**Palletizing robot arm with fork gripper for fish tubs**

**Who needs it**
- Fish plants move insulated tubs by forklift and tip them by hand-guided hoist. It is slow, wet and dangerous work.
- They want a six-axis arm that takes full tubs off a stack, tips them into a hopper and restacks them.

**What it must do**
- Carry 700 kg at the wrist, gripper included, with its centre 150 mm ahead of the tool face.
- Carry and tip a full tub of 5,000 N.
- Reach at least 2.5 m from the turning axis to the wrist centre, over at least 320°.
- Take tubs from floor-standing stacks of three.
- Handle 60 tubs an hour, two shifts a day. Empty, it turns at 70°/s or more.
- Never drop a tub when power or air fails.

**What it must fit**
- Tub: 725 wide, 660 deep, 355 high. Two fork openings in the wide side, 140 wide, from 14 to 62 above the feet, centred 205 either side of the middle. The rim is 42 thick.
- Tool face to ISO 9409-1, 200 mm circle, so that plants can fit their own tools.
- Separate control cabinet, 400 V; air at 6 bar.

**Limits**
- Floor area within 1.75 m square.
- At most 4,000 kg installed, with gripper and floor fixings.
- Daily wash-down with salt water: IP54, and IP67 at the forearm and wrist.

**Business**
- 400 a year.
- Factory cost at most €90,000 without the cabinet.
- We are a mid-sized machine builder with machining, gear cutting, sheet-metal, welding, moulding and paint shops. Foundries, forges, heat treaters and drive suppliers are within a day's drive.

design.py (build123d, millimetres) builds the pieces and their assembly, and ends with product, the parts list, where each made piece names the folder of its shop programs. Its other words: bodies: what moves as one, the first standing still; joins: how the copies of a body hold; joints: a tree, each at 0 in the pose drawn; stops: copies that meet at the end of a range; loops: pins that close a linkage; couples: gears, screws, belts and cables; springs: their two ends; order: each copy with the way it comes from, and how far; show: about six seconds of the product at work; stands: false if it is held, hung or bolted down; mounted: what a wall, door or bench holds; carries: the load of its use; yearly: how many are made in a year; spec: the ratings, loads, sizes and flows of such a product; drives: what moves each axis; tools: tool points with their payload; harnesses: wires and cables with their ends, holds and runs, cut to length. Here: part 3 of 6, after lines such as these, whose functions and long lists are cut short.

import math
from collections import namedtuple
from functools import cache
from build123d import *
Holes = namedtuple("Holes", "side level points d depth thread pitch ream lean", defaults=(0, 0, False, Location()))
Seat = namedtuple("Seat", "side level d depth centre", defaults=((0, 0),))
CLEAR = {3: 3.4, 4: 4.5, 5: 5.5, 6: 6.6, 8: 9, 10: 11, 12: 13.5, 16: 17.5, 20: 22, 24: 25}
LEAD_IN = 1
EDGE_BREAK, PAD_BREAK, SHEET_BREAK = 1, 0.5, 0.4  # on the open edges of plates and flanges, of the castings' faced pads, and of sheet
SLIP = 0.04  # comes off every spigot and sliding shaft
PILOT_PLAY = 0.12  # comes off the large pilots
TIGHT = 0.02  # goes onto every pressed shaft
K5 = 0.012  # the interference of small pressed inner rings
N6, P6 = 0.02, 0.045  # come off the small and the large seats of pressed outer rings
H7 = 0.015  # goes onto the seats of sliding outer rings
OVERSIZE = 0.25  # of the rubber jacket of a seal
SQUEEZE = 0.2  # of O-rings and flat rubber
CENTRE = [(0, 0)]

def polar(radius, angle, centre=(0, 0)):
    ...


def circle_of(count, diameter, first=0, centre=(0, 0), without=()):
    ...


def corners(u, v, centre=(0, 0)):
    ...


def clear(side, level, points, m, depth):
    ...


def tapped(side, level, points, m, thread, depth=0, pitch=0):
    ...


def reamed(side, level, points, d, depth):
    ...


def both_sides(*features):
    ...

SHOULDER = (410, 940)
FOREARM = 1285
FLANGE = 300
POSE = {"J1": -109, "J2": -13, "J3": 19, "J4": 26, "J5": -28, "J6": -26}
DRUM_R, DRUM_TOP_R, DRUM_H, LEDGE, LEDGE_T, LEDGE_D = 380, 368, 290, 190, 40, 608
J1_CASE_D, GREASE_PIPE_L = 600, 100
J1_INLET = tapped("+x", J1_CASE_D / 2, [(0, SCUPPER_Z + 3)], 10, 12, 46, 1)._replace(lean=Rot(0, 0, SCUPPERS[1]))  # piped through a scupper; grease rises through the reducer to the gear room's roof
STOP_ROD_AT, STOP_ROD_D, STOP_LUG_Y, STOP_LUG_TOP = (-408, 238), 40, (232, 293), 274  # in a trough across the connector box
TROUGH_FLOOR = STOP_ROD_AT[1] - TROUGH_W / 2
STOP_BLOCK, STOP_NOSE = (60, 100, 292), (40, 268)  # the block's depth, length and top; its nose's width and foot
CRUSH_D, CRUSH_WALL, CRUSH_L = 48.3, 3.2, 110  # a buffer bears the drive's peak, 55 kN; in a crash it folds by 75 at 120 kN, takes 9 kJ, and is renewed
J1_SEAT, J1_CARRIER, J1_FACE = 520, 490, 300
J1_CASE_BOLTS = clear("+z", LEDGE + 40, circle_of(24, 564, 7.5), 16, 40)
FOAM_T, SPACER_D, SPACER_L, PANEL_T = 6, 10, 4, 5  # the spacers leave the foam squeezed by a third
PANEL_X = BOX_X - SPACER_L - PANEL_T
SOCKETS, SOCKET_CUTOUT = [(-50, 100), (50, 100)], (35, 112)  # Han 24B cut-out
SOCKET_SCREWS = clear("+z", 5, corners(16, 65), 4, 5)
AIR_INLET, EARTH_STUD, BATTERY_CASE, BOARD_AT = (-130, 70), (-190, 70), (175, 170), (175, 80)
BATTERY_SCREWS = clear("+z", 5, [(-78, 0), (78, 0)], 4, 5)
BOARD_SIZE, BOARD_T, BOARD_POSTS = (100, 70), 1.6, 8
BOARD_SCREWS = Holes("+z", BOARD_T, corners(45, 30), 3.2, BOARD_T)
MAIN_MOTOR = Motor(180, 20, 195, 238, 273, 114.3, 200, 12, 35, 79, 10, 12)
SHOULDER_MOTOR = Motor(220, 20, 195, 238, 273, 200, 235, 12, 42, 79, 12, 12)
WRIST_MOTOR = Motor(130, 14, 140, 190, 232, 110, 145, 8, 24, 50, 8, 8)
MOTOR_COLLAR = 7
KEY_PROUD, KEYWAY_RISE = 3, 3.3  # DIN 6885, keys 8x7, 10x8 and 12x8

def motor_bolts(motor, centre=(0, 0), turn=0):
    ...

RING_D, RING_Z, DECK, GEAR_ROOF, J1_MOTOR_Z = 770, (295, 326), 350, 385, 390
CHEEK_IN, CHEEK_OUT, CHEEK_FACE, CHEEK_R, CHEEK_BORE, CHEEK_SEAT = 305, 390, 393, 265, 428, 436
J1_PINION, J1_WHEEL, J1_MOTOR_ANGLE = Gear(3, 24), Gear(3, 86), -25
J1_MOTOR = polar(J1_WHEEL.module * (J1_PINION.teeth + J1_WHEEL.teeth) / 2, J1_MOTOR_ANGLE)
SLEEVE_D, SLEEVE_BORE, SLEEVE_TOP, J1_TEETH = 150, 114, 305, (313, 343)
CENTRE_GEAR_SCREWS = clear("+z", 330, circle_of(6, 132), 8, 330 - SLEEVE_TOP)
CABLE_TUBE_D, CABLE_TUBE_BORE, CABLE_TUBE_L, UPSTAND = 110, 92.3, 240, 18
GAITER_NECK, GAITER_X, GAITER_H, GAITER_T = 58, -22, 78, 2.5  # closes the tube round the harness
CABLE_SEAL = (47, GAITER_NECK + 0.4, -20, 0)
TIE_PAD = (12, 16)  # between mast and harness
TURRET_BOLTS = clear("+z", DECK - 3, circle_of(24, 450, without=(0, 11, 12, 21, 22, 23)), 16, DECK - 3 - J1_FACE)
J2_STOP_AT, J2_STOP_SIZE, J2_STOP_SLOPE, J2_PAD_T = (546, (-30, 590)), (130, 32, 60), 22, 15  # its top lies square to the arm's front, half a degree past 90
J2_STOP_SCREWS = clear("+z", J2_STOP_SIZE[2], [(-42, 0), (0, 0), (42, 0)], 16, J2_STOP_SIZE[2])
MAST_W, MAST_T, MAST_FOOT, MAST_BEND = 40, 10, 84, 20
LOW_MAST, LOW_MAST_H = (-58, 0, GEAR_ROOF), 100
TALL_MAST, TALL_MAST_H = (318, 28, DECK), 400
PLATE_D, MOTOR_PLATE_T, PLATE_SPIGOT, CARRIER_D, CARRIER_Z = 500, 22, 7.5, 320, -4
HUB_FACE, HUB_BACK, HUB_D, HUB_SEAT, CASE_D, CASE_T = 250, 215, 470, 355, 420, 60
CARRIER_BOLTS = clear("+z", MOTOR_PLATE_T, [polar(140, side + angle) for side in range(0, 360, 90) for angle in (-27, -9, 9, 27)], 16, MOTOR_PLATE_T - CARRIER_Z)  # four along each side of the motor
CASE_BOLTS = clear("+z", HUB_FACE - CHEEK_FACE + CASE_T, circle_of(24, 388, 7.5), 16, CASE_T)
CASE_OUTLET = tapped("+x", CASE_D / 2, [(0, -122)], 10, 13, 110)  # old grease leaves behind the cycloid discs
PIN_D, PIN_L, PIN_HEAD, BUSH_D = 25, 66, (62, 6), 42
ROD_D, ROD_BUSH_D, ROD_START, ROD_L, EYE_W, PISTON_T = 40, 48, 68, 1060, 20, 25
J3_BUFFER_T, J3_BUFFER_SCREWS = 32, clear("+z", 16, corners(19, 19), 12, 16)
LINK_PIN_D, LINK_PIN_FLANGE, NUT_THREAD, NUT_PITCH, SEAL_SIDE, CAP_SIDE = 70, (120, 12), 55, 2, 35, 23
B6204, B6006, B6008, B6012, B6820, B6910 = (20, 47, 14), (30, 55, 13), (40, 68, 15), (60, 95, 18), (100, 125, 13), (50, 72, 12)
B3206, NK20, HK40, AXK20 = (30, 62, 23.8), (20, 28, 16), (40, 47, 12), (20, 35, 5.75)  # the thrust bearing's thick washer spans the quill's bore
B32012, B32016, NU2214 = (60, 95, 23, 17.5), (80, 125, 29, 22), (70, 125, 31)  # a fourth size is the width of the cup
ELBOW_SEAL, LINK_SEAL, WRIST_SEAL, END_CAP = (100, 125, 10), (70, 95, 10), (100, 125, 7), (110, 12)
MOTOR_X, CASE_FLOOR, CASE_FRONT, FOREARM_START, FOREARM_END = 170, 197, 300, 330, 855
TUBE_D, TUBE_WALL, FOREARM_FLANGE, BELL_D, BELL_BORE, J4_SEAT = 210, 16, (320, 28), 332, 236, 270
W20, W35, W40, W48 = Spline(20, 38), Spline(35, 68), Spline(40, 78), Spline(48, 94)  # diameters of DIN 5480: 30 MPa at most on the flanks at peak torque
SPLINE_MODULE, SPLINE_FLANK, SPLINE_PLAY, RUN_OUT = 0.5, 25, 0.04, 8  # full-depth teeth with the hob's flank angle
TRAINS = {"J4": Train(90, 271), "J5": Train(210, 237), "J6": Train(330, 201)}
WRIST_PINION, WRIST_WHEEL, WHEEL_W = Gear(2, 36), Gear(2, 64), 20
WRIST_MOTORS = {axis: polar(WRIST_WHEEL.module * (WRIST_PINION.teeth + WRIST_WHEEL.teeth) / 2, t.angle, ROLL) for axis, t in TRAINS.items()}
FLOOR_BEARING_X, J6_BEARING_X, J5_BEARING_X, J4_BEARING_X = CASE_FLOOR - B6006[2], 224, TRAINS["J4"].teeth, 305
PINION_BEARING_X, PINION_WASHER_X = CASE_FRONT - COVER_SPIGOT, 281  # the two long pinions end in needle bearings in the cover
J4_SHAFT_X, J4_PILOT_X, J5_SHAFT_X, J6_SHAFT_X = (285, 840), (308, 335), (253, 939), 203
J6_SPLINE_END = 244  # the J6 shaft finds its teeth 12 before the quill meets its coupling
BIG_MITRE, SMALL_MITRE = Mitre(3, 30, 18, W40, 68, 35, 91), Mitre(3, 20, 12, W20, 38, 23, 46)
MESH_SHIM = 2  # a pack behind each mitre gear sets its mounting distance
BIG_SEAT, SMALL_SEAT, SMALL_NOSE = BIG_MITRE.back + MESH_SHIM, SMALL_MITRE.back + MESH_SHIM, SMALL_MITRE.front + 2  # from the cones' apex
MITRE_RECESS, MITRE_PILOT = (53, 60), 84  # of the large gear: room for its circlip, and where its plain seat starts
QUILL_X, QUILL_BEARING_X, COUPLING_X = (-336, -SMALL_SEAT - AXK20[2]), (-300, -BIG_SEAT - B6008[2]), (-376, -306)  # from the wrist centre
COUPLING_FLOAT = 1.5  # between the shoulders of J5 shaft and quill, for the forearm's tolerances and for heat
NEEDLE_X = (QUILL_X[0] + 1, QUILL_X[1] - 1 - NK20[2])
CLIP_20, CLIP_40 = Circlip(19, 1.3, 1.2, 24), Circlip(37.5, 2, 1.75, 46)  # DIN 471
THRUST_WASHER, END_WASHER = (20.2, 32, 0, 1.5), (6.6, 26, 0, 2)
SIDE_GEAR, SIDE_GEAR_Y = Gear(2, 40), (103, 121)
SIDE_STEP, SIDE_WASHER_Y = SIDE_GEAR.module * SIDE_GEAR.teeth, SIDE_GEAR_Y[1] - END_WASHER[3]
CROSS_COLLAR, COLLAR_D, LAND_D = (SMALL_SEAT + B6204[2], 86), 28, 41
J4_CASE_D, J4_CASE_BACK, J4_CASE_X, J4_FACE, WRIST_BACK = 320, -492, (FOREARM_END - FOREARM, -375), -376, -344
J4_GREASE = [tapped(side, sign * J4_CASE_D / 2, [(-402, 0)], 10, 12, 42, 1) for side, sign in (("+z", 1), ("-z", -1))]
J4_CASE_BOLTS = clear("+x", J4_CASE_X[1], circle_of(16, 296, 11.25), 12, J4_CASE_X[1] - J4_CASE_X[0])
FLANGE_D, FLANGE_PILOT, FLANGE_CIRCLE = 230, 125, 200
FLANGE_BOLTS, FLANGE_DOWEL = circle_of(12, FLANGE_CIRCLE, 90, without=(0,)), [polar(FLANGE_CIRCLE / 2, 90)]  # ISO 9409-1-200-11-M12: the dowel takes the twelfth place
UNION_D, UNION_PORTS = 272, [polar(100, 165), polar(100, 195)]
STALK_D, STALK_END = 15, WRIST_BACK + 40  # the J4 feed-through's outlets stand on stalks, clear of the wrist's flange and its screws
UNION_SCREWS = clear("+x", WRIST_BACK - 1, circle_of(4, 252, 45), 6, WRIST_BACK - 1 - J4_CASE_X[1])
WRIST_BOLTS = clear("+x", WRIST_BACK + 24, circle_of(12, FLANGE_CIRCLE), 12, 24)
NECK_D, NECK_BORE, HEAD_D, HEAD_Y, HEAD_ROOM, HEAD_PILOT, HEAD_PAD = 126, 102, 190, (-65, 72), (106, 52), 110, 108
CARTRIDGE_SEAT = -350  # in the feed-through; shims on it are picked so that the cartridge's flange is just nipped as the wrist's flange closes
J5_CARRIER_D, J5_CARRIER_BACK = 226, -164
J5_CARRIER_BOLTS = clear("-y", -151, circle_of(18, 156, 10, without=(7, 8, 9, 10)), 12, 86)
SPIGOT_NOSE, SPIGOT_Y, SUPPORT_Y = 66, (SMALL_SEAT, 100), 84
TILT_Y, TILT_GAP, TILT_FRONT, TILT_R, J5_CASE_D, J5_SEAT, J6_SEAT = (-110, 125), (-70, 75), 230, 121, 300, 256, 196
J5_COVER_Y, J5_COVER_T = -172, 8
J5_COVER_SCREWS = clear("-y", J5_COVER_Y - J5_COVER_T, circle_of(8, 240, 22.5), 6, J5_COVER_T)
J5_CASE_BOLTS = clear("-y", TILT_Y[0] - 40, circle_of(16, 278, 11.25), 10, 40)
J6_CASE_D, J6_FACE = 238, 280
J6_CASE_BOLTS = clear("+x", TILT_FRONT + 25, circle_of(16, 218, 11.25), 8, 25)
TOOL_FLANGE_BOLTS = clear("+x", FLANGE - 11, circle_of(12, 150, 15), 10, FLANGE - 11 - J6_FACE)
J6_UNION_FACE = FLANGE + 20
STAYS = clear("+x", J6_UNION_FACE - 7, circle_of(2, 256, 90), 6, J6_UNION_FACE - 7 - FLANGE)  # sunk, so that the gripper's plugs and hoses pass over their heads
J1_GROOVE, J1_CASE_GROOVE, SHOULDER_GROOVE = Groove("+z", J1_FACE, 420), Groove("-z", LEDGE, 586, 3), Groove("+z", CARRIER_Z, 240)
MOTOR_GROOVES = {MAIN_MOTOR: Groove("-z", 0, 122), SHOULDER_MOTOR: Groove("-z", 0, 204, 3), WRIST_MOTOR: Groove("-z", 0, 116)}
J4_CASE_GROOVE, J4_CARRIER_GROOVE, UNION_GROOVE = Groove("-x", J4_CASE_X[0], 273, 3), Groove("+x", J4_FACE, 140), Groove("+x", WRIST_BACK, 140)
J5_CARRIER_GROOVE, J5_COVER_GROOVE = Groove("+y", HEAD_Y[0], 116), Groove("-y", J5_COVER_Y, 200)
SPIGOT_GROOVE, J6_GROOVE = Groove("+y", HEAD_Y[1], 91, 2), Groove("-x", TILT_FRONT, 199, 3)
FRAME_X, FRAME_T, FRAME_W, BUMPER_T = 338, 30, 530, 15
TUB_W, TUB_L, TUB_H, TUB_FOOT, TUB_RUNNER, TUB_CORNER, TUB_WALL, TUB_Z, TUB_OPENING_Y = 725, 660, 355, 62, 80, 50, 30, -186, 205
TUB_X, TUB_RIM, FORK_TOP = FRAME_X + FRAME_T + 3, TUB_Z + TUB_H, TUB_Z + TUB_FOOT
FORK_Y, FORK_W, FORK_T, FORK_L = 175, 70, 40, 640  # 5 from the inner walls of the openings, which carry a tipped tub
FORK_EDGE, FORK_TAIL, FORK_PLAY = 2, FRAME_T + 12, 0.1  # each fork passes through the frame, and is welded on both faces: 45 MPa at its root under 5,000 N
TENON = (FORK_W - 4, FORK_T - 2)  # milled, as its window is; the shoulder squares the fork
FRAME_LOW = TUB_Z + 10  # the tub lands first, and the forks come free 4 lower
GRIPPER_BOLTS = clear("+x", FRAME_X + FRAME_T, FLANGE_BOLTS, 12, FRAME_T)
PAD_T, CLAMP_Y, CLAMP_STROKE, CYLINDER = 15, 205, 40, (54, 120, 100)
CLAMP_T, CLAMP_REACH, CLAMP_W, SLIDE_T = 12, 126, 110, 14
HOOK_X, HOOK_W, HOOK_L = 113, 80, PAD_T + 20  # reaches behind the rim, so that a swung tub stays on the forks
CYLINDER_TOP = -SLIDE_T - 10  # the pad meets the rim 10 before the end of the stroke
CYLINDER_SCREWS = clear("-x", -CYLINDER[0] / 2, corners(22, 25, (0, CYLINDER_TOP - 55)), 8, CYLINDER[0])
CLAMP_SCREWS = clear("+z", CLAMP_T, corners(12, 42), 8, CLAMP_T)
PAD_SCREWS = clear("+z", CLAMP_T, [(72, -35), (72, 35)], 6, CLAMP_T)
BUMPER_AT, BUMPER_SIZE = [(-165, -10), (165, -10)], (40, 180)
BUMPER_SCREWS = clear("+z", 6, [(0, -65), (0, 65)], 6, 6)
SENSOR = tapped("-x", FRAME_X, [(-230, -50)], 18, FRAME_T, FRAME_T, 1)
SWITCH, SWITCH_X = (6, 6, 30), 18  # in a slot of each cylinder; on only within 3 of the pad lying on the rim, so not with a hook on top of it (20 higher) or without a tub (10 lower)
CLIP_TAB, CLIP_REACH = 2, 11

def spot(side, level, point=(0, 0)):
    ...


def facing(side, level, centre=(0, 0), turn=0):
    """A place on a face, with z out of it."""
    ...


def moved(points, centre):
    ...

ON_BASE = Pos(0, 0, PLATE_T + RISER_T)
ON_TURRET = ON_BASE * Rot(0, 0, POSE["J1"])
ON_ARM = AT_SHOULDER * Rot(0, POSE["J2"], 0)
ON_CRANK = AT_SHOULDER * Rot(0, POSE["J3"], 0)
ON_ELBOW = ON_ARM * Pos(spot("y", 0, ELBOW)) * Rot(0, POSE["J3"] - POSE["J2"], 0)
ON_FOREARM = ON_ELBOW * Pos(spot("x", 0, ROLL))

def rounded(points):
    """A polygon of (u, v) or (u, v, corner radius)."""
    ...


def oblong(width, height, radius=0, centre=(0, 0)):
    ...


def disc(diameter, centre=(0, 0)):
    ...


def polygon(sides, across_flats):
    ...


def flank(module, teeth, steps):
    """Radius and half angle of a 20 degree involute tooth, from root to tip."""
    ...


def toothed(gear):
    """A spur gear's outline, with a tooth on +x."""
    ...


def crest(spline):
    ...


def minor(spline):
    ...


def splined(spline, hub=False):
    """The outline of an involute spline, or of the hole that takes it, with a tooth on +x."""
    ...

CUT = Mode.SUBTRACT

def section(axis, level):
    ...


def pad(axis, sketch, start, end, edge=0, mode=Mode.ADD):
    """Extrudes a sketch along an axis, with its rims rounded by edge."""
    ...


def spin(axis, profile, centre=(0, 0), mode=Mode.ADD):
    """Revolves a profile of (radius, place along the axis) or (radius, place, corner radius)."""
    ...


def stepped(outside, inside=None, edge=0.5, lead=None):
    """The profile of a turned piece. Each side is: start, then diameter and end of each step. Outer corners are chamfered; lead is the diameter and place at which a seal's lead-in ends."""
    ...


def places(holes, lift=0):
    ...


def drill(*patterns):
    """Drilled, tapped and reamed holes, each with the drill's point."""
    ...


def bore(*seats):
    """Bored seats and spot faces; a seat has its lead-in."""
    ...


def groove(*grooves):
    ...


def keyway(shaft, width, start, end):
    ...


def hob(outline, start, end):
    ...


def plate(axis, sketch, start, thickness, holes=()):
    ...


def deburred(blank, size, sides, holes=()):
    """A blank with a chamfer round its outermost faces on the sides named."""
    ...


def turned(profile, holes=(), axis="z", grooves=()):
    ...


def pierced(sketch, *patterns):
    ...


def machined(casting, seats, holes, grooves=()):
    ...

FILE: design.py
# ---- Stops
STOP_ROD_HALF = STOP_LUG_Y[1] + 0.5
STOP_ROD_TAPS = both_sides(tapped("+y", STOP_ROD_HALF, CENTRE, 12, 24))
STOP_BLOCK_HOLE = Holes("+y", STOP_BLOCK[1] / 2, CENTRE, STOP_ROD_D + 0.5, STOP_BLOCK[1])
STOP_BLOCK_Z = (TROUGH_FLOOR + 2 - STOP_ROD_AT[1], STOP_BLOCK[2] - STOP_ROD_AT[1])
STOP_NOSE_Z = STOP_NOSE[1] - STOP_ROD_AT[1]
J2_STOP_TOP = J2_STOP_SIZE[1] / 2 + J2_STOP_SIZE[2] / 2 * math.tan(math.radians(J2_STOP_SLOPE))


def make_stop_rod():
    return plate("y", disc(STOP_ROD_D), -STOP_ROD_HALF, 2 * STOP_ROD_HALF, STOP_ROD_TAPS)


def make_j1_stop_block():
    with BuildPart() as block:
        pad("z", oblong(*STOP_BLOCK[:2]), STOP_BLOCK_Z[0], STOP_NOSE_Z)
        pad("z", oblong(STOP_BLOCK[0], STOP_NOSE[0]), STOP_NOSE_Z, STOP_BLOCK_Z[1])
        drill(STOP_BLOCK_HOLE)
    return block.part


def make_j1_buffer():
    return plate("z", disc(CRUSH_D) - disc(CRUSH_D - 2 * CRUSH_WALL), 0, CRUSH_L)


def make_j2_stop_block():
    width, height, depth = J2_STOP_SIZE
    return plate("x", rounded([(-height / 2, 0), (2 * J2_STOP_TOP - height / 2, 0), (height / 2, depth), (-height / 2, depth)]), -width / 2, width, [J2_STOP_SCREWS])


# ---- Gears and shafts
Wheel = namedtuple("Wheel", "gear teeth outside inside key spline", defaults=(None, None))  # key: shaft and key width


def tips(gear):
    return gear.module * (gear.teeth + 2)


def wrist_pinion(axis):
    start, end, hub, nose = TRAINS[axis].teeth - 1, TRAINS[axis].teeth + WHEEL_W + 1, MOTOR_X + MOTOR_COLLAR, PINION_BEARING_X + HK40[2] - 1
    journal, hole = ((), (end,)) if axis == "J6" else ((HK40[0] - H7, nose), (PINION_WASHER_X, 32, nose))
    return Wheel(WRIST_PINION, (start, end), (hub, 44, start, tips(WRIST_PINION), end, *journal), (hub, WRIST_MOTOR.shaft, *hole), (WRIST_MOTOR.shaft, WRIST_MOTOR.key))


def wrist_wheel(axis, behind, ahead, inside, spline):
    start, end = TRAINS[axis].teeth, TRAINS[axis].teeth + WHEEL_W
    return Wheel(WRIST_WHEEL, (start, end), (*behind, start, tips(WRIST_WHEEL), end, *ahead), inside, spline=spline)


def splined_bore(wheel):
    k = wheel.inside.index(minor(wheel.spline))
    return wheel.inside[k - 1], wheel.inside[k + 1]


J6_HUB_END, J5_HUB_END = J6_BEARING_X + B3206[2], J5_BEARING_X + B6910[2]
J1_PINION_END = J1_TEETH[0] - 3
WHEELS = {
    "Centre gear": Wheel(J1_WHEEL, J1_TEETH, (SLEEVE_TOP - 4, 170, J1_TEETH[0], tips(J1_WHEEL), J1_TEETH[1]), (SLEEVE_TOP - 4, SLEEVE_D, SLEEVE_TOP, SLEEVE_BORE, CENTRE_GEAR_SCREWS.level, 210, J1_TEETH[1])),
    "J1 pinion": Wheel(J1_PINION, (J1_PINION_END, J1_TEETH[1] + 3), (J1_PINION_END, tips(J1_PINION), J1_TEETH[1] + 3, 56, J1_MOTOR_Z - MOTOR_COLLAR), (J1_PINION_END, MAIN_MOTOR.shaft, J1_MOTOR_Z - MOTOR_COLLAR), (MAIN_MOTOR.shaft, MAIN_MOTOR.key)),
    **{f"{axis} pinion": wrist_pinion(axis) for axis in TRAINS},
    "J4 wheel": wrist_wheel("J4", (), (84, 301, 68, J4_BEARING_X, B6012[0] + K5, J4_BEARING_X + B6012[2], 57, J4_PILOT_X[1]),
                            (J5_BEARING_X, B6910[1] + H7, J5_HUB_END, 66, J4_SHAFT_X[0], minor(W48), J4_PILOT_X[0], W48.size, J4_PILOT_X[1]), W48),
    "J5 wheel": wrist_wheel("J5", (J6_BEARING_X, 76), (56, J5_BEARING_X, B6910[0] + K5, J5_HUB_END), (J6_BEARING_X, B3206[1] + H7, J6_HUB_END, 52, 250, minor(W35), J5_HUB_END), W35),
    "J6 wheel": wrist_wheel("J6", (FLOOR_BEARING_X, B6006[0] + K5, CASE_FLOOR, 37), (37, J6_BEARING_X, B3206[0] + K5, J6_HUB_END), (FLOOR_BEARING_X, 20.5, 201, minor(W20), J6_SPLINE_END, 20.5, J6_HUB_END), W20),
    "Side gear": Wheel(SIDE_GEAR, SIDE_GEAR_Y, (SPIGOT_Y[1], COLLAR_D, SIDE_GEAR_Y[0], tips(SIDE_GEAR), SIDE_GEAR_Y[1]), (SPIGOT_Y[1], minor(W20), SIDE_WASHER_Y, END_WASHER[1] + 2, SIDE_GEAR_Y[1]), spline=W20),
    "Idler gear": Wheel(SIDE_GEAR, SIDE_GEAR_Y, (SIDE_GEAR_Y[0], tips(SIDE_GEAR), SIDE_GEAR_Y[1]), (SIDE_GEAR_Y[0], B6204[1] - N6, SIDE_WASHER_Y, LAND_D, SIDE_GEAR_Y[1])),
}


def spur_gear(name, holes=()):
    wheel = WHEELS[name]
    with BuildPart() as gear:
        spin("z", stepped(wheel.outside, wheel.inside))
        if wheel.key:
            keyway(*wheel.key, wheel.inside[0], wheel.inside[-1])
        if wheel.spline:
            pad("z", splined(wheel.spline, hub=True), *splined_bore(wheel), mode=CUT)
        if holes:
            drill(*holes)
        hob(toothed(wheel.gear), *wheel.teeth)
    return gear.part


def make_centre_gear():
    return spur_gear("Centre gear", [CENTRE_GEAR_SCREWS])


def make_j1_pinion():
    return spur_gear("J1 pinion")


def make_j4_pinion():
    return spur_gear("J4 pinion")


def make_j5_pinion():
    return spur_gear("J5 pinion")


def make_j6_pinion():
    return spur_gear("J6 pinion")


def make_j4_wheel():
    return spur_gear("J4 wheel")


def make_j5_wheel():
    return spur_gear("J5 wheel")


def make_j6_wheel():
    return spur_gear("J6 wheel")


def make_side_gear():
    return spur_gear("Side gear")


def make_idler_gear():
    return spur_gear("Idler gear")


# A splined end runs from the shaft's end to a relief at its shoulder. Grooves: diameter, start and end.
Shaft = namedtuple("Shaft", "outside inside ends grooves holes turned ball", defaults=((), (), True, 8))  # a shaft too long for the lathe has its reliefs and lead-ins cut by a ball mill
End = namedtuple("End", "spline tip shoulder")
SPLINE_LEAD = 2


def teeth_end(end):
    return end.shoulder - math.copysign(RUN_OUT, end.shoulder - end.tip)


def relief(end, short=0):
    return minor(end.spline) - 0.6, *sorted((teeth_end(end), end.shoulder - math.copysign(short, end.shoulder - end.tip)))


def lead_ins(shaft):
    """The cone on each sawn end, from under the teeth's roots to their crests, as two (radius, place)."""
    return [((relief(end)[0] / 2, end.tip), (crest(end.spline) / 2, end.tip + math.copysign(SPLINE_LEAD, end.shoulder - end.tip))) for end in shaft.ends if not shaft.turned]


def recesses(shaft):
    return [*(relief(end) for end in shaft.ends if shaft.turned), *shaft.grooves]


def milled_reliefs(shaft):
    return [relief(end, shaft.ball / 4) for end in shaft.ends if not shaft.turned]


def two_ended(back, steps, front, inside=None, **more):
    return Shaft((back.tip, crest(back.spline), back.shoulder, *steps, front.shoulder, crest(front.spline), front.tip), inside and (back.tip, *inside, front.tip), (back, front), **more)


def end_tap(side, level):
    return tapped(side, level, CENTRE, 6, 14)


BIG_END, BIG_GROOVE = End(W40, QUILL_X[1], -MITRE_PILOT), (CLIP_40.groove, -MITRE_RECESS[1], CLIP_40.width - MITRE_RECESS[1])
J6_CLIP_X = QUILL_X[0] - THRUST_WASHER[3] - MESH_SHIM
DRIVE_SHAFTS = {
    "J4 shaft": two_ended(End(W48, J4_SHAFT_X[0], J4_PILOT_X[0]), (W48.size + TIGHT, J4_PILOT_X[1] + 2, 48.3), End(W48, J4_SHAFT_X[1], J4_SHAFT_X[1] - 30), (40.3,), turned=False),
    "J5 shaft": two_ended(End(W35, J5_SHAFT_X[0], J5_HUB_END), (W35.size,), End(W35, J5_SHAFT_X[1], FOREARM + COUPLING_X[0]), (25,), turned=False),
    "J6 shaft": two_ended(End(W20, J6_SHAFT_X, J6_SPLINE_END + 2), (W20.size - SLIP,), End(W20, FOREARM - SMALL_NOSE, FOREARM - SMALL_MITRE.back),
                          grooves=[(CLIP_20.groove, FOREARM + J6_CLIP_X - CLIP_20.width, FOREARM + J6_CLIP_X)], holes=[end_tap("+z", FOREARM - SMALL_NOSE)], turned=False, ball=4),
    "J5 quill": two_ended(End(W35, QUILL_X[0], COUPLING_X[1]), (B6008[0] + K5, QUILL_BEARING_X[0] + B6008[2], 45, QUILL_BEARING_X[1], B6008[0] + K5), BIG_END,
                          (NK20[1] - N6, NEEDLE_X[0] + NK20[2], 25, NEEDLE_X[1], NK20[1] - N6), grooves=[BIG_GROOVE, (CLIP_40.groove, QUILL_BEARING_X[0] - CLIP_40.width, QUILL_BEARING_X[0])]),
    "Cross shaft": two_ended(End(W20, SMALL_NOSE, SMALL_SEAT - 1), (B6204[0] + K5, CROSS_COLLAR[0], COLLAR_D, CROSS_COLLAR[1], B6204[0] + K5), End(W20, SIDE_WASHER_Y - 1, SPIGOT_Y[1] - 1),
                             holes=[end_tap("-z", SMALL_NOSE), end_tap("+z", SIDE_WASHER_Y - 1)]),
}
COUPLING_ENDS = COUPLING_X[0] + COUPLING_FLOAT / 2, COUPLING_X[1] - COUPLING_FLOAT / 2
COUPLING = (COUPLING_ENDS[0], 44, COUPLING_ENDS[1]), (COUPLING_ENDS[0], minor(W35), COUPLING_ENDS[1])


def relief_section(length, ball):
    with BuildSketch() as slot:
        SlotCenterToCenter(length, ball, 90)
    return slot.sketch


def splined_shaft(shaft):
    with BuildPart() as piece:
        spin("z", stepped(shaft.outside, shaft.inside, 0.5 * shaft.turned))
        for d, start, end in recesses(shaft):
            pad("z", disc(d + 4) - disc(d), start, end, mode=CUT)
        for holes in shaft.holes:
            drill(holes)
        for d, start, end in milled_reliefs(shaft):
            revolve(Plane.XZ * Pos((d + shaft.ball) / 2, (start + end) / 2) * relief_section(end - start, shaft.ball), Axis.Z, mode=CUT)
        for tip, top in lead_ins(shaft):
            spin("z", [tip, top, (top[0] + 1, top[1]), (top[0] + 1, tip[1])], mode=CUT)
        for end in shaft.ends:
            hob(splined(end.spline), *sorted((end.tip, teeth_end(end))))
    return piece.part


def make_j4_shaft():
    return splined_shaft(DRIVE_SHAFTS["J4 shaft"])


def make_j5_shaft():
    return splined_shaft(DRIVE_SHAFTS["J5 shaft"])


def make_j6_shaft():
    return splined_shaft(DRIVE_SHAFTS["J6 shaft"])


def make_j5_quill():
    return splined_shaft(DRIVE_SHAFTS["J5 quill"])


def make_cross_shaft():
    return splined_shaft(DRIVE_SHAFTS["Cross shaft"])


def make_j5_coupling():
    with BuildPart() as coupling:
        spin("z", stepped(*COUPLING))
        pad("z", splined(W35, hub=True), *COUPLING_ENDS, mode=CUT)
    return coupling.part


# ---- Gripper
CLAMP_Z = TUB_RIM + PAD_T
WINDOWS, WINDOW = [(y, FORK_TOP - FORK_T / 2) for y in (FORK_Y, -FORK_Y)], [size + FORK_PLAY for size in TENON]
WINDOW_RELIEFS = Holes("+x", FRAME_X + FRAME_T, [p for middle in WINDOWS for p in corners(WINDOW[0] / 2 - 2.5, WINDOW[1] / 2 - 2.5, middle)], 8, FRAME_T)  # for the tenons' corners; the welds close them
FRAME_EYES = Holes("+x", FRAME_X + FRAME_T, [(sign * y, z) for sign in (1, -1) for y, z in ((105, -145), (240, -105), (230, 30))], 8.5, FRAME_T)  # hold it for milling
FRAME_HOLES = [GRIPPER_BOLTS, FRAME_EYES, WINDOW_RELIEFS, reamed("-x", FRAME_X, FLANGE_DOWEL, 12, FRAME_T), SENSOR,
               *(tapped("-x", FRAME_X, moved(CYLINDER_SCREWS.points, (y, CLAMP_Z)), 8, 19) for y in (CLAMP_Y, -CLAMP_Y)),
               *(tapped("+x", FRAME_X + FRAME_T, moved(BUMPER_SCREWS.points, p), 6, 12) for p in BUMPER_AT)]


def frame_blank():
    half, low, high = FRAME_W / 2, FRAME_LOW, CLAMP_Z + CYLINDER_TOP
    return rounded([(-half, low, 15), (half, low, 15), (half, high, 15), (150, high, 15), (100, 130, 30), (-100, 130, 30), (-150, high, 15), (-half, high, 15)]) - disc(FLANGE_PILOT)


def make_gripper_frame():
    with BuildPart() as frame:
        add(deburred(plate("x", frame_blank(), FRAME_X, FRAME_T), EDGE_BREAK, ["+x", "-x"]))
        for middle in WINDOWS:
            pad("x", oblong(*WINDOW, 5, middle), FRAME_X, FRAME_X + FRAME_T, mode=CUT)
        drill(*FRAME_HOLES)
    return frame.part


FORK_TIP, FORK_BLUNT = 40, 6  # the slant in degrees, and what is milled off its edge


def make_fork():
    slant = math.tan(math.radians(FORK_TIP))
    with BuildPart() as fork:
        pad("x", oblong(FORK_W, FORK_T, FORK_EDGE, (0, -FORK_T / 2)), 0, FORK_L - FORK_BLUNT)
        pad("x", oblong(*TENON, centre=(0, -FORK_T / 2)), -FORK_TAIL, 0)
        pad("y", rounded([(FORK_L, 0), (FORK_L - 2 * FORK_T * slant, -2 * FORK_T), (FORK_L, -2 * FORK_T)]), -FORK_W, FORK_W, mode=CUT)
    return fork.part


def clamp_jaw_blank():
    return oblong(CLAMP_REACH + 24, CLAMP_W, 8, (CLAMP_REACH / 2 - 12, 0))


def make_clamp_jaw():
    return plate("z", clamp_jaw_blank(), 0, CLAMP_T, [CLAMP_SCREWS, PAD_SCREWS])


def make_clamp_hook():
    return plate("z", oblong(CLAMP_T, HOOK_W, centre=(HOOK_X, 0)), -HOOK_L, HOOK_L)


PAD_SIZE, PAD_TAPS = (30, 100), tapped("+z", 0, PAD_SCREWS.points, 6, PAD_T, PAD_T)


def make_clamp_pad():
    return plate("z", oblong(*PAD_SIZE, centre=(PAD_SCREWS.points[0][0], 0)), -PAD_T, PAD_T, [PAD_TAPS])


BUMPER_SINKS = [Seat("+z", BUMPER_T, 13.5, BUMPER_T - BUMPER_SCREWS.level, p) for p in BUMPER_SCREWS.points]


def make_bumper():
    return machined(plate("z", oblong(*BUMPER_SIZE), 0, BUMPER_T), BUMPER_SINKS, [BUMPER_SCREWS])


# ---- Bought parts
def ring(bore_d, outside, start, end):
    return plate("z", disc(outside) - disc(bore_d), start, end - start)


@cache
def make_screw(standard, m, length):
    with BuildPart() as screw:
        spin("z", [(0, -length), (m / 2 - 0.6, -length), (m / 2, 0.6 - length), (m / 2, 0), (0, 0)])
        head, key = {3: (5.5, 2.5), 4: (7, 3), 5: (8.5, 4), 6: (10, 5), 8: (13, 6), 10: (16, 8), 12: (18, 10), 16: (24, 14), 20: (30, 17), 24: (36, 19)}[m]
        if standard == "ISO4762":
            spin("z", [(0, 0), (head / 2, 0), (head / 2, 0.9 * m), (0.44 * head, m), (0, m)])
            pad("z", polygon(6, key), 0.45 * m, m, mode=CUT)
        elif standard == "ISO7380":
            spin("z", [(0, 0), (0.875 * m, 0), (0.875 * m, 0.08 * m), (0.75 * m, 0.28 * m), (0.35 * m, 0.55 * m), (0, 0.55 * m)])
            pad("z", polygon(6, 0.58 * m), 0.2 * m, m, mode=CUT)
        elif standard == "ISO4017":
            pad("z", polygon(6, head), 0, 0.625 * m)
        elif standard == "ISO4026":
            pad("z", polygon(6, m / 2), -m / 2, 0, mode=CUT)
    return screw.part


def make_nut(m, across_flats, height):
    return plate("z", polygon(6, across_flats) - disc(m), 0, height)


LOCKNUT_D, LOCKNUT_T = 75, 11


def make_locknut():
    with BuildPart() as nut:
        r = LOCKNUT_D / 2
        spin("z", [(NUT_THREAD / 2, 0), (r - 4, 0), (r, 2.5), (r, LOCKNUT_T), (NUT_THREAD / 2, LOCKNUT_T)])
        with PolarLocations(r, 4):
            pad("z", oblong(6, 7), 0, LOCKNUT_T, mode=CUT)
    return nut.part


def make_grease_nipple():
    with BuildPart() as nipple:
        spin("z", [(0, -7), (5, -7), (5, 0), (2.4, 6), (2.4, 9), (3.25, 10), (2, 13), (0, 13)])
        pad("z", polygon(6, 11), 0, 4)
    return nipple.part


def make_vent_plug():
    with BuildPart() as vent:
        pad("z", disc(12), -10, 0)
        pad("z", polygon(6, 17), 0, 7)
        pad("z", disc(6), -10, 5, mode=CUT)
    return vent.part


@cache
def circlip(size):
    lugs = oblong(5, 12, 1, (size.outside / 2 - 1, 0))
    return plate("z", disc(size.outside) + lugs - disc(size.groove) - oblong(size.outside, 3, centre=(size.outside / 2, 0)), 0, size.thick)


GAITER_CUFF = ELBOW_SEAL[0] - 0.4 + 2 * GAITER_T  # stretched over the tube


def make_cable_gaiter():
    with BuildPart() as gaiter:
        for wall, mode in ((2 * GAITER_T, Mode.ADD), (0, CUT)):
            cuff, neck = disc(GAITER_CUFF - 2 * GAITER_T + wall), disc(GAITER_NECK + wall, (GAITER_X, 0))
            levels = (0, UPSTAND + wall / 2, GAITER_H + CABLE_SEAL[2] - 2 + wall / 2, GAITER_H)
            loft([section("z", z) * sketch for z, sketch in zip(levels, (cuff, cuff, neck, neck))], ruled=True, mode=mode)
    return gaiter.part


@cache
def worm_clip(diameter):
    with BuildPart() as band:
        pad("z", disc(diameter + 1.2), 0, 9)
        pad("x", disc(9, (diameter / 2 + 4, 4.5)), -11, 11)
        pad("z", disc(diameter - 0.4), 0, 9, mode=CUT)
    return band.part


def make_tie_pad():
    return plate("z", oblong(TIE_PAD[0], MAST_W, 2, (TIE_PAD[0] / 2, 0)), LOW_MAST_H - TIE_PAD[1], TIE_PAD[1])


def make_dowel():
    return turned(stepped((0, 12, 24), edge=1.2))


def raceway(size, share, play):
    """Where a bearing's two rings part."""
    land, track = (size[0] + part * (size[1] - size[0]) + play for part in (share, share + 0.35))
    return (0, land, (size[2] - play) / 4, track, (3 * size[2] + play) / 4, land, size[2])


@cache
def inner_ring(size, share=0.32):
    return turned(stepped(raceway(size, share, 0), (0, size[0], size[2]), 0.3))


@cache
def outer_ring(size, share=0.32):
    return turned(stepped((0, size[1], size[2]), raceway(size, share, 0.1), 0.3))


ROLLER_TRACK, ROLLER_RIB = 83.5, 109


def make_roller_inner():
    return turned(stepped((0, ROLLER_TRACK, NU2214[2]), (0, NU2214[0], NU2214[2]), 1.5))


def make_roller_outer():
    """The outer ring with its rollers and cage."""
    return turned(stepped((0, NU2214[1], NU2214[2]), (0, ROLLER_RIB, 3, ROLLER_TRACK + 0.06, NU2214[2] - 3, ROLLER_RIB, NU2214[2])))


@cache
def taper_rings(size):
    """The cone with its rollers, back face on z = 0, and the cup."""
    inside, outside, width, cup = size
    rib, wide, narrow = ((inside + share * (outside - inside)) / 2 for share in (0.46, 0.78, 0.52))
    return (turned([(inside / 2, 0), (rib, 0), (wide, width - cup), (narrow, width), (inside / 2, width)]),
            turned([(wide + 0.01, width - cup), (outside / 2, width - cup), (outside / 2, width), (narrow + 0.01, width)]))


def make_end_cap():
    return turned(stepped((0, END_CAP[0] + OVERSIZE, END_CAP[1]), (0, 0, 3, END_CAP[0] - 8, END_CAP[1])))


@cache
def lip_seal(size):
    r, outer, width = size[0] / 2 - 0.4, (size[1] + OVERSIZE) / 2, size[2]
    return turned([(r + 1, 0), (outer, 0), (outer, width), (outer - 2.5, width), (outer - 2.5, 2.5), (r + 3.5, 2.5), (r + 3, width - 1), (r, width - 1), (r, width - 2.5), (r + 1, 2.5)])


def clip_centre(bundle):
    return Vector(bundle / 2 + CLIP_REACH, 0, bundle / 2 + CLIP_TAB)


@cache
def p_clip(bundle):
    centre = (clip_centre(bundle).X, clip_centre(bundle).Z)
    with BuildPart() as clip:
        pad("y", disc(bundle + 2 * CLIP_TAB - 0.2, centre), -7.5, 7.5)
        pad("z", oblong(centre[0] + 8, 15, centre=(centre[0] / 2 - 4, 0)) - disc(CLEAR[6]), 0, CLIP_TAB)
        pad("y", disc(bundle + 0.1, centre), -7.5, 7.5, mode=CUT)
    return clip.part


POWER_MOUTH = {MAIN_MOTOR: (0, -106, 100), SHOULDER_MOTOR: (0, -126, 100), WRIST_MOTOR: (86, 0, 135)}
SIGNAL_MOUTH = {MAIN_MOTOR: (0, -74, 255), SHOULDER_MOTOR: (0, -88, 255), WRIST_MOTOR: (0, 0, 242)}

@cache
def motor_stator(motor):
    mouth = POWER_MOUTH[motor]
    with BuildPart() as stator:
        pad("z", oblong(motor.square, motor.square, 14), 0, motor.flange)
        pad("z", oblong(motor.square - 2, motor.square - 2) & Rot(0, 0, 45) * oblong(*[motor.circle - 2 * motor.bolt - 2] * 2), motor.flange, motor.stator)
        spin("z", stepped((-5, motor.pilot - SLIP, 2)))
        if motor is not WRIST_MOTOR:  # socket for power and brake: M40, or M23 on the smallest motor
            pad("y", disc(40, mouth[::2]), mouth[1], -80)
        else:
            pad("x", oblong(28, 28, 4, (0, mouth[2] - 30)), 60, mouth[0] + 14)
            pad("z", disc(26, mouth[:2]), mouth[2] - 20, mouth[2])
        spin("z", stepped((-5, motor.shaft + 10.1, 30, 0.58 * motor.square + 1.5, motor.stator - 20, motor.shaft + 0.1, motor.stator), edge=0), mode=CUT)
        groove(MOTOR_GROOVES[motor])
        drill(motor_bolts(motor))
    return stator.part


@cache
def motor_rotor(motor):
    with BuildPart() as rotor:
        spin("z", stepped((-motor.reach, motor.shaft, -MOTOR_COLLAR, motor.shaft + 10, 30.2, 0.58 * motor.square, motor.stator - 20.2, motor.shaft, motor.stator + 1, 0.6 * motor.square, motor.stator + 9,
                           motor.shaft, motor.brake, 10, motor.brake + 12, 50, motor.brake + 14)))  # shaft, magnets, brake disc, code disc
        pad("x", oblong(motor.key, motor.reach - 20, 3, (0, -motor.reach / 2 - 4)), motor.shaft / 2 - 4, motor.shaft / 2 + KEY_PROUD)
        drill(rotor_thread(motor))
    return rotor.part


def rotor_thread(motor):
    return tapped("-z", -motor.reach, CENTRE, motor.screw, 28)


@cache
def motor_brake(motor):
    with BuildPart() as brake:
        pad("z", polygon(8, motor.square - 10), motor.stator, motor.brake)
        spin("z", stepped((motor.stator, 0.6 * motor.square + 2, motor.stator + 9.3, motor.shaft + 2, motor.brake), edge=0), mode=CUT)
    return brake.part


@cache
def motor_encoder(motor):
    mouth = SIGNAL_MOUTH[motor]
    with BuildPart() as encoder:
        pad("z", polygon(8, 0.7 * motor.square), motor.brake, motor.cap)
        fillet(encoder.faces().sort_by(Axis.Z)[-1].edges(), 6)
        if motor is not WRIST_MOTOR:  # M12 socket
            pad("y", disc(14, mouth[::2]), mouth[1], -55)
        else:
            pad("z", disc(14), motor.cap, mouth[2])
        pad("z", disc(54), motor.brake, motor.brake + 16, mode=CUT)
    return encoder.part


@cache
def free_o_ring(bore_d, cord):
    with BuildPart() as seal:
        Torus((bore_d + cord) / 2, cord / 2)
    return seal.part


def o_ring(g):
    """On the floor of its groove, which squeezes it by a fifth."""
    return facing(g.side, g.level) * Pos(0, 0, (SQUEEZE - 0.5) * g.cord) * free_o_ring(g.bore, g.cord)


J1_CARRIER_TAPS = tapped("+z", J1_FACE, TURRET_BOLTS.points, 16, 32)
J1_SLEEVE_TAPS = tapped("+z", SLEEVE_TOP, CENTRE_GEAR_SCREWS.points, 8, 18)
CARRIER_TAPS = tapped("+z", CARRIER_Z, CARRIER_BOLTS.points, 16, 30)
J4_CASE_TAPS = tapped("+x", J4_CASE_X[1], UNION_SCREWS.points, 6, 13)
J4_CARRIER_TAPS = tapped("+x", J4_FACE, WRIST_BOLTS.points, 12, 28)
J6_CARRIER_TAPS = tapped("+x", J6_FACE, TOOL_FLANGE_BOLTS.points, 10, 20)
J5_CASE_TAPS = tapped("-y", J5_COVER_Y, J5_COVER_SCREWS.points, 6, 14)
J6_INPUT_TAP = end_tap("+z", -SMALL_NOSE)
CASE_Z, TUBE_SEAL_Z = HUB_FACE - CHEEK_FACE, LEDGE - LEDGE_T + 1


def make_j1_case():
    with BuildPart() as case:
        spin("z", stepped((LEDGE - LEDGE_T, J1_SEAT - PILOT_PLAY, LEDGE, J1_CASE_D, J1_CASE_BOLTS.level, J1_SEAT, 280), (LEDGE - LEDGE_T, J1_CARRIER + 0.1, 175, 450.1, 255, J1_CARRIER + 0.1, 280), 1))
        groove(J1_CASE_GROOVE)
        drill(J1_CASE_BOLTS, J1_INLET)
        wall, sump = (J1_SEAT + J1_CARRIER) / 4, LEDGE - LEDGE_T + 14
        with Locations(J1_INLET.lean):  # the grease's way down to the lower main bearing
            pad("z", disc(6, (wall, 0)), sump - 4, J1_INLET.points[0][1], mode=CUT)
            pad("x", disc(5, (0, sump)), J1_CARRIER / 2 - 1, wall, mode=CUT)
    return case.part


GREASE_PIPE_TAP, GREASE_PIPE_STUD = tapped("+z", GREASE_PIPE_L, CENTRE, 10, 9, 11, 1), 8


def make_grease_pipe():
    with BuildPart() as pipe:
        spin("z", stepped((-GREASE_PIPE_STUD, J1_INLET.d, 0, 12, GREASE_PIPE_L)))
        pad("z", polygon(6, 14), GREASE_PIPE_L - 14, GREASE_PIPE_L)
        pad("z", disc(5), -GREASE_PIPE_STUD, GREASE_PIPE_L, mode=CUT)
        drill(GREASE_PIPE_TAP)
    return pipe.part


def make_j1_carrier():
    with BuildPart() as carrier:
        spin("z", stepped((LEDGE - LEDGE_T, J1_CARRIER - SLIP, 174.9, 450, 255.1, J1_CARRIER - PILOT_PLAY, J1_FACE), (LEDGE - LEDGE_T, ELBOW_SEAL[1], TUBE_SEAL_Z + ELBOW_SEAL[2], SLEEVE_BORE, 229.8, SLEEVE_D + 0.1, 285, 400, J1_FACE), 1))
        groove(J1_GROOVE)
        drill(J1_CARRIER_TAPS)
    return carrier.part


def make_j1_input():
    return turned(stepped((230, SLEEVE_D - SLIP, SLEEVE_TOP), (230, SLEEVE_BORE, SLEEVE_TOP)), [J1_SLEEVE_TAPS])


def make_shoulder_case():
    outlet_way = Holes("+z", -110, [(CASE_OUTLET.level - CASE_OUTLET.depth + 6, 0)], 8, 12)
    return turned(stepped((CASE_Z - 8, HUB_SEAT - PILOT_PLAY, CASE_Z, CASE_D, CASE_BOLTS.level, HUB_SEAT, -14), (CASE_Z - 8, 0, -110.2, CARRIER_D + 0.1, -85, 290.1, -45, CARRIER_D + 0.1, -14), 1), [CASE_BOLTS, CASE_OUTLET, outlet_way])


def make_shoulder_carrier():
    with BuildPart() as carrier:
        spin("z", stepped((-110, CARRIER_D - SLIP, -85.1, 290, -44.9, CARRIER_D - PILOT_PLAY, CARRIER_Z), (-110, 64.1, -20, 232, CARRIER_Z), 1))
        groove(SHOULDER_GROOVE)
        drill(CARRIER_TAPS)
    return carrier.part


def make_shoulder_input():
    with BuildPart() as gear:
        top, floor = MOTOR_PLATE_T - MOTOR_COLLAR, MOTOR_PLATE_T - SHOULDER_MOTOR.reach - 2
        spin("z", stepped((-110, 64, top), (-110, 0, floor, SHOULDER_MOTOR.shaft, top)))
        keyway(SHOULDER_MOTOR.shaft, SHOULDER_MOTOR.key, floor, top)
    return gear.part


def make_j4_case():
    outside, inside = (J4_CASE_BACK, J4_SEAT - PILOT_PLAY, J4_CASE_X[0], J4_CASE_D, J4_CASE_X[1]), (J4_CASE_BACK, 236.1, -465, 216.1, -420, 236.1, J4_CASE_X[1])
    return turned(stepped(outside, inside, 1), [J4_CASE_BOLTS, J4_CASE_TAPS, *J4_GREASE], "x", [J4_CASE_GROOVE])


def make_j4_carrier():
    return turned(stepped((-490, 236, -465.1, 216, -419.9, 236, J4_FACE), (-490, 70, -473.2, 84.1, -414.8, 50, J4_FACE - 6, FLANGE_PILOT, J4_FACE), 1), [J4_CARRIER_TAPS], "x", [J4_CARRIER_GROOVE])


def make_j4_input():
    start, end = 812, 870
    with BuildPart() as sleeve:
        spin("z", stepped((start, 84, end), (start, minor(W48) - 1, end), SPLINE_LEAD))
        pad("z", splined(W48, hub=True), start, end, mode=CUT)
    return sleeve.part


def make_j5_case():
    access, room = Holes("-y", J5_COVER_Y, circle_of(18, 156, 2), 21, J5_CARRIER_BACK - J5_COVER_Y), J5_CARRIER_D + 0.1
    outside = (J5_COVER_Y, J5_SEAT, J5_CASE_BOLTS.level, J5_CASE_D, TILT_Y[0], J5_SEAT - PILOT_PLAY, -72)
    inside = (J5_COVER_Y, 0, J5_CARRIER_BACK - 0.2, room, -140, room - 12, -95, room, -72)
    return turned(stepped(outside, inside, 1), [J5_CASE_BOLTS, J5_CASE_TAPS, access], "y", [J5_COVER_GROOVE])


def make_j5_carrier():
    outside = (J5_CARRIER_BACK, J5_CARRIER_D, -140.1, J5_CARRIER_D - 12, -94.9, J5_CARRIER_D, HEAD_Y[0], HEAD_PILOT - SLIP, -60)
    blank = turned(stepped(outside, (J5_CARRIER_BACK, 50.1, -BIG_SEAT - 1, BIG_MITRE.hub + 4, -60), 1), axis="y")
    return machined(blank, [Seat("-y", J5_CARRIER_BACK, 20, J5_CARRIER_BOLTS.level - J5_CARRIER_BACK, p) for p in J5_CARRIER_BOLTS.points], [J5_CARRIER_BOLTS], [J5_CARRIER_GROOVE])


def make_j5_input():
    """z runs toward the mitre pair's apex."""
    return splined_shaft(Shaft((J5_CARRIER_BACK, 50, -BIG_SEAT, W40.size + K5, BIG_END.shoulder, crest(W40), BIG_END.tip), None, [BIG_END], [BIG_GROOVE]))


def make_j6_input():
    end = End(W20, -SMALL_NOSE, 1 - SMALL_SEAT)
    return splined_shaft(Shaft((-105, 30, -SMALL_SEAT, W20.size, end.shoulder, crest(W20), end.tip), None, [end], holes=[J6_INPUT_TAP]))


def make_j6_case():
    return turned(stepped((210, J6_SEAT - PILOT_PLAY, TILT_FRONT, J6_CASE_D, J6_CASE_BOLTS.level, J6_SEAT, 275), (210, 176.1, 225, 164.1, 250, 176.1, 275), 1), [J6_CASE_BOLTS], "x", [J6_GROOVE])


def make_j6_carrier():
    return turned(stepped((210, 176 - SLIP, 224.9, 164, 250.1, 176 - PILOT_PLAY, J6_FACE), (210, 30.1, 265.2, 0, J6_FACE), 1), [J6_CARRIER_TAPS], "x")


@cache
def mitre_gear(mitre):
    """Straight teeth on a 45 degree cone whose apex is the origin."""
    pitch, slant = mitre.module * mitre.teeth / 2, math.sqrt(0.5)
    side = [((pitch + (r - pitch / slant) * slant) / (pitch - (r - pitch / slant) * slant), half / slant) for r, half in flank(mitre.module, mitre.teeth / slant, 3)]
    outline = [polar(slope, 360 * k / mitre.teeth + half) for k in range(mitre.teeth) for slope, half in [(s, -h) for s, h in side] + side[::-1]]
    toe, reach = pitch - mitre.face * slant, 1.6 * mitre.module * slant
    with BuildPart() as gear:
        loft([section("z", -depth) * rounded([(u * depth, v * depth) for u, v in outline]) for depth in (toe - 2 * reach, pitch + 2 * reach)])
        spin("z", [(0, -pitch - reach), (pitch - reach, -pitch - reach), (pitch + reach, reach - pitch), (toe + reach, reach - toe), (2 * toe - mitre.front - 1, -mitre.front - 1), (0, -mitre.front - 1)], mode=Mode.INTERSECT)
        pad("z", disc(mitre.hub), -mitre.back, -pitch)
        if mitre is BIG_MITRE:
            pad("z", disc(MITRE_RECESS[0]), -MITRE_RECESS[1], 0, mode=CUT)
            bore(Seat("-z", -mitre.back, mitre.spline.size + K5 + H7, mitre.back - MITRE_PILOT + 2))
        pad("z", disc(minor(mitre.spline)), -mitre.back, 0, mode=CUT)
        pad("z", splined(mitre.spline, hub=True), -mitre.back, 0, mode=CUT)
    return gear.part


J4_UNION_IN = [(-360, -UNION_D / 2 - 8, 14), (-360, -UNION_D / 2 - 8, -14)]  # air, signal
J6_UNION_IN = [(FLANGE, -126, 14), (FLANGE, -126, -14)]
J6_UNION_OUT = [(329, *polar(FLANGE_D / 2, a)) for a in (-12, 192, 220, 5, 175)]  # air left and right, tub sensor, clamp switch left and right


def make_j4_union_stator():
    with BuildPart() as stator:
        spin("x", stepped((J4_CASE_X[1], UNION_D, UNION_SCREWS.level), (J4_CASE_X[1], FLANGE_D + 0.2, UNION_SCREWS.level), 1))
        pad("y", oblong(16, 40, 4, (-354, 0)), J4_UNION_IN[0][1], -125)
        drill(UNION_SCREWS)
    return stator.part


def make_j4_union_rotor():
    with BuildPart() as rotor:
        spin("x", stepped((J4_FACE - 5, FLANGE_PILOT - SLIP, J4_FACE, FLANGE_D, WRIST_BACK), (J4_FACE - 5, 80, CARTRIDGE_SEAT, FLANGE_PILOT, WRIST_BACK)))
        for port in UNION_PORTS:
            spin("x", stepped((WRIST_BACK - 5, STALK_D, STALK_END), edge=LEAD_IN), port)
        groove(UNION_GROOVE)
        drill(clear("+x", WRIST_BACK, WRIST_BOLTS.points, 12, WRIST_BACK - J4_FACE))
    return rotor.part


def make_j6_union_stator():
    blank = turned(stepped((FLANGE, UNION_D, J6_UNION_FACE), (FLANGE, FLANGE_D + 3, FLANGE + 3, FLANGE_D + 0.2, J6_UNION_FACE), 1), axis="x")
    return machined(blank, [Seat("+x", J6_UNION_FACE, 11, J6_UNION_FACE - STAYS.level, p) for p in STAYS.points], [STAYS])


def make_j6_union_rotor():
    holes = [clear("+x", FRAME_X, FLANGE_BOLTS, 12, FRAME_X - FLANGE), reamed("+x", FRAME_X, FLANGE_DOWEL, 12 - N6, FRAME_X - FLANGE)]
    return turned(stepped((FLANGE - 6, FLANGE_PILOT - SLIP, FLANGE, FLANGE_D, FRAME_X), (FLANGE - 6, 80, FRAME_X)), holes, "x")


STANDOFF_TAP, STANDOFF_STUD = tapped("+z", FLANGE - TILT_FRONT, CENTRE, 6, 14), 9


def make_standoff():
    with BuildPart() as post:
        pad("z", polygon(6, 10), 0, STANDOFF_TAP.level)
        pad("z", disc(6), -STANDOFF_STUD, 0)
        drill(STANDOFF_TAP)
    return post.part


def make_board_post():
    with BuildPart() as post:
        pad("z", polygon(6, 5.5), 0, BOARD_POSTS)
        pad("z", disc(3), -PANEL_T, 0)
        pad("z", disc(3), 2, BOARD_POSTS, mode=CUT)
    return post.part


def make_encoder_board():
    return plate("z", pierced(oblong(*BOARD_SIZE), BOARD_SCREWS), 0, BOARD_T)


def make_socket():
    with BuildPart() as socket:
        pad("z", pierced(oblong(43, 140, 4), SOCKET_SCREWS), 0, 5)
        pad("z", oblong(43, 120, 5), 5, 29)
        pad("z", oblong(34, 111, 2), -12, 0)
        pad("z", oblong(34, 111, 2), 17, 29, mode=CUT)
    return socket.part


def make_battery_case():
    with BuildPart() as case:
        pad("z", pierced(oblong(168, 40, 6), BATTERY_SCREWS), 0, BATTERY_SCREWS.depth)
        pad("z", oblong(144, 76, 6), 0, 42)
        pad("z", oblong(12, 8), -8, 0)
    return case.part


def make_air_inlet():
    with BuildPart() as inlet:
        pad("z", disc(14), -22, 14)
        pad("z", polygon(6, 17), 0, 5)
        pad("z", disc(4), -22, 14, mode=CUT)
    return inlet.part


def make_inlet_nut():
    return plate("z", polygon(6, 17) - disc(14), 0, 4)


def make_j2_buffer():
    return plate("z", oblong(J2_STOP_SIZE[0], J2_STOP_SIZE[2], 4), 0, J2_PAD_T)


@cache
def make_j3_buffer():
    return machined(plate("z", oblong(70, 70, 10), 0, J3_BUFFER_T), [Seat("+z", J3_BUFFER_T, 20, J3_BUFFER_T - J3_BUFFER_SCREWS.level, p) for p in J3_BUFFER_SCREWS.points], [J3_BUFFER_SCREWS])


CYLINDER_PORT = (0, 0, CYLINDER_TOP - CYLINDER[2])
SWITCH_SLOTS = [(SWITCH_X, sign * (CYLINDER[1] - SWITCH[1]) / 2) for sign in (1, -1)]
SLIDE_TAPS = tapped("+z", 0, CLAMP_SCREWS.points, 8, SLIDE_T, SLIDE_T)


def make_cylinder_body():
    with BuildPart() as body:
        pad("z", oblong(*CYLINDER[:2], 3), CYLINDER_TOP - CYLINDER[2], CYLINDER_TOP)
        for y in (-42, 0, 42):
            pad("z", disc(14.1, (0, y)), CYLINDER_TOP - 92, CYLINDER_TOP, mode=CUT)
        for slot in SWITCH_SLOTS:
            pad("z", oblong(*SWITCH[:2], centre=slot), CYLINDER_PORT[2], CYLINDER_TOP, mode=CUT)
        drill(CYLINDER_SCREWS)
    return body.part


def make_cylinder_switch():
    return plate("z", oblong(*SWITCH[:2], 1), 0, SWITCH[2])


def make_cylinder_slide():
    with BuildPart() as slide:
        pad("z", oblong(CYLINDER[0] - 6, CYLINDER[1] - 4, 3), -SLIDE_T, 0)
        drill(SLIDE_TAPS)
        for y in (-42, 0, 42):  # piston rod and two guide rods
            pad("z", disc(14, (0, y)), CYLINDER_TOP - 81, -SLIDE_T)
    return slide.part


def make_tub():
    """x from the rear wall, z from the feet."""
    def plan(z, inset):
        back, front, half, cut = inset, TUB_L - inset, TUB_W / 2 - inset, TUB_CORNER
        left = [(front, half - cut), (front - cut, half), (back + cut, half), (back, half - cut)]
        return section("z", z) * rounded([(x, y, 25) for x, y in left + [(x, -y) for x, y in left[::-1]]])

    with BuildPart() as tub:
        loft([plan(0, 22), plan(TUB_H - 70, 12), plan(TUB_H - 35, 0), plan(TUB_H, 0)], ruled=True)
        loft([plan(TUB_FOOT + TUB_WALL, 22 + TUB_WALL + 10), plan(TUB_H, 12 + TUB_WALL)], mode=CUT)
        pad("y", oblong(TUB_L - 2 * TUB_RUNNER, 2 * TUB_FOOT, 8, (TUB_L / 2, 0)), -TUB_W, TUB_W, mode=CUT)
        for sign in (1, -1):
            pad("x", oblong(140, TUB_FOOT - 14, 5, (sign * TUB_OPENING_Y, TUB_FOOT / 2 + 7)), -1, TUB_L, mode=CUT)  # fork openings
        for (x, y), turn in zip(corners((TUB_L - TUB_CORNER) / 2, (TUB_W - TUB_CORNER) / 2, (TUB_L / 2, 0)), (45, 135, 225, 315)):
            with Locations(Pos(x, y) * Rot(0, 0, turn)):  # hoist grips and drains
                pad("x", rounded([(-14, 200, 8), (14, 200, 8), (28, TUB_H - 42, 12), (-28, TUB_H - 42, 12)]), -42, 5, mode=CUT)
                pad("x", disc(36, (0, 85)), -48, 5, mode=CUT)
    return tub.part


ROD_END_L = 94


def make_rod_end():
    with BuildPart() as end:
        spin("x", stepped((-EYE_W / 2, 30, -8.5, 64, 8.5, 30, EYE_W / 2)))
        spin("z", stepped((-ROD_END_L, 24, -28), edge=1.5))
        pad("x", disc(PIN_D), -EYE_W, EYE_W, mode=CUT)
    return end.part


def make_sensor():
    with BuildPart() as sensor:
        spin("z", stepped((-FRAME_T - 8, 18, 25, 12, 35)))
        pad("z", polygon(6, 24), 0, 4)
    return sensor.part


# ---- Where the pieces sit
def meshed(wheel, turn, toward, pinion):
    """The turn at which a pinion, lying in the direction toward, meshes with a wheel."""
    return toward + 180 - (turn - toward) * wheel.teeth / pinion.teeth + 180 / pinion.teeth


ON_PANEL = {name: ON_BASE * facing("-x", PANEL_X, p) for name, p in (("power", SOCKETS[0]), ("signal", SOCKETS[1]), ("air", AIR_INLET), ("battery", BATTERY_CASE))}
IN_PANEL = {name: ON_BASE * facing("+x", PANEL_X + PANEL_T, p) for name, p in (("air", AIR_INLET), ("earth", EARTH_STUD), ("board", BOARD_AT))}
ON_BOARD = IN_PANEL["board"] * Pos(0, 0, BOARD_POSTS)
CHEEKS = {"J2": ON_TURRET * facing("-y", -CHEEK_FACE, SHOULDER), "J3": ON_TURRET * facing("+y", CHEEK_FACE, SHOULDER, 180)}
HUBS = [ON_ARM * facing("-y", -CHEEK_FACE), ON_CRANK * facing("+y", CHEEK_FACE)]
J1_PINION_TURN = meshed(J1_WHEEL, 0, J1_MOTOR_ANGLE, J1_PINION)
SHAFTS = {axis: ON_FOREARM * facing("+x", 0, turn=POSE["J4"]) for axis in TRAINS}
PINIONS = {axis: ON_ELBOW * facing("+x", 0, WRIST_MOTORS[axis], meshed(WRIST_WHEEL, POSE["J4"], t.angle, WRIST_PINION)) for axis, t in TRAINS.items()}
PINIONS["J1"] = ON_TURRET * facing("+z", 0, J1_MOTOR, J1_PINION_TURN)
MOTOR_FACES = [cheek * Pos(0, 0, MOTOR_PLATE_T) for cheek in CHEEKS.values()]
ON_J1_MOTOR = ON_TURRET * facing("+z", J1_MOTOR_Z, J1_MOTOR, J1_MOTOR_ANGLE)
SHOULDER_MOTORS = {"J2": MOTOR_FACES[0] * Rot(0, 0, -90), "J3": MOTOR_FACES[1] * Rot(0, 0, 90)}  # sockets to the rear
SMALL_MOTORS = {axis: ON_ELBOW * facing("-x", MOTOR_X, WRIST_MOTORS[axis], turn) for axis, turn in zip(TRAINS, (180, -90, -90))}
SMALL_ROTORS = {axis: PINIONS[axis] * facing("-z", MOTOR_X) for axis in TRAINS}
WASHER_T, J1_WASHER_T = 3, 6
J1_WASHER = (13, 50, 0, J1_WASHER_T)
PINION_ENDS = {"J1": PINIONS["J1"] * facing("-z", J1_PINION_END), **{axis: PINIONS[axis] * Pos(0, 0, WHEELS[f"{axis} pinion"].inside[2]) for axis in TRAINS}}
MASTS = [ON_TURRET * Pos(*LOW_MAST), ON_TURRET * Pos(*TALL_MAST)]
J1_STOP = ON_BASE * Pos(spot("y", 0, STOP_ROD_AT))
STOP_ROD_ENDS = [J1_STOP * place for holes in STOP_ROD_TAPS for place in places(holes)]
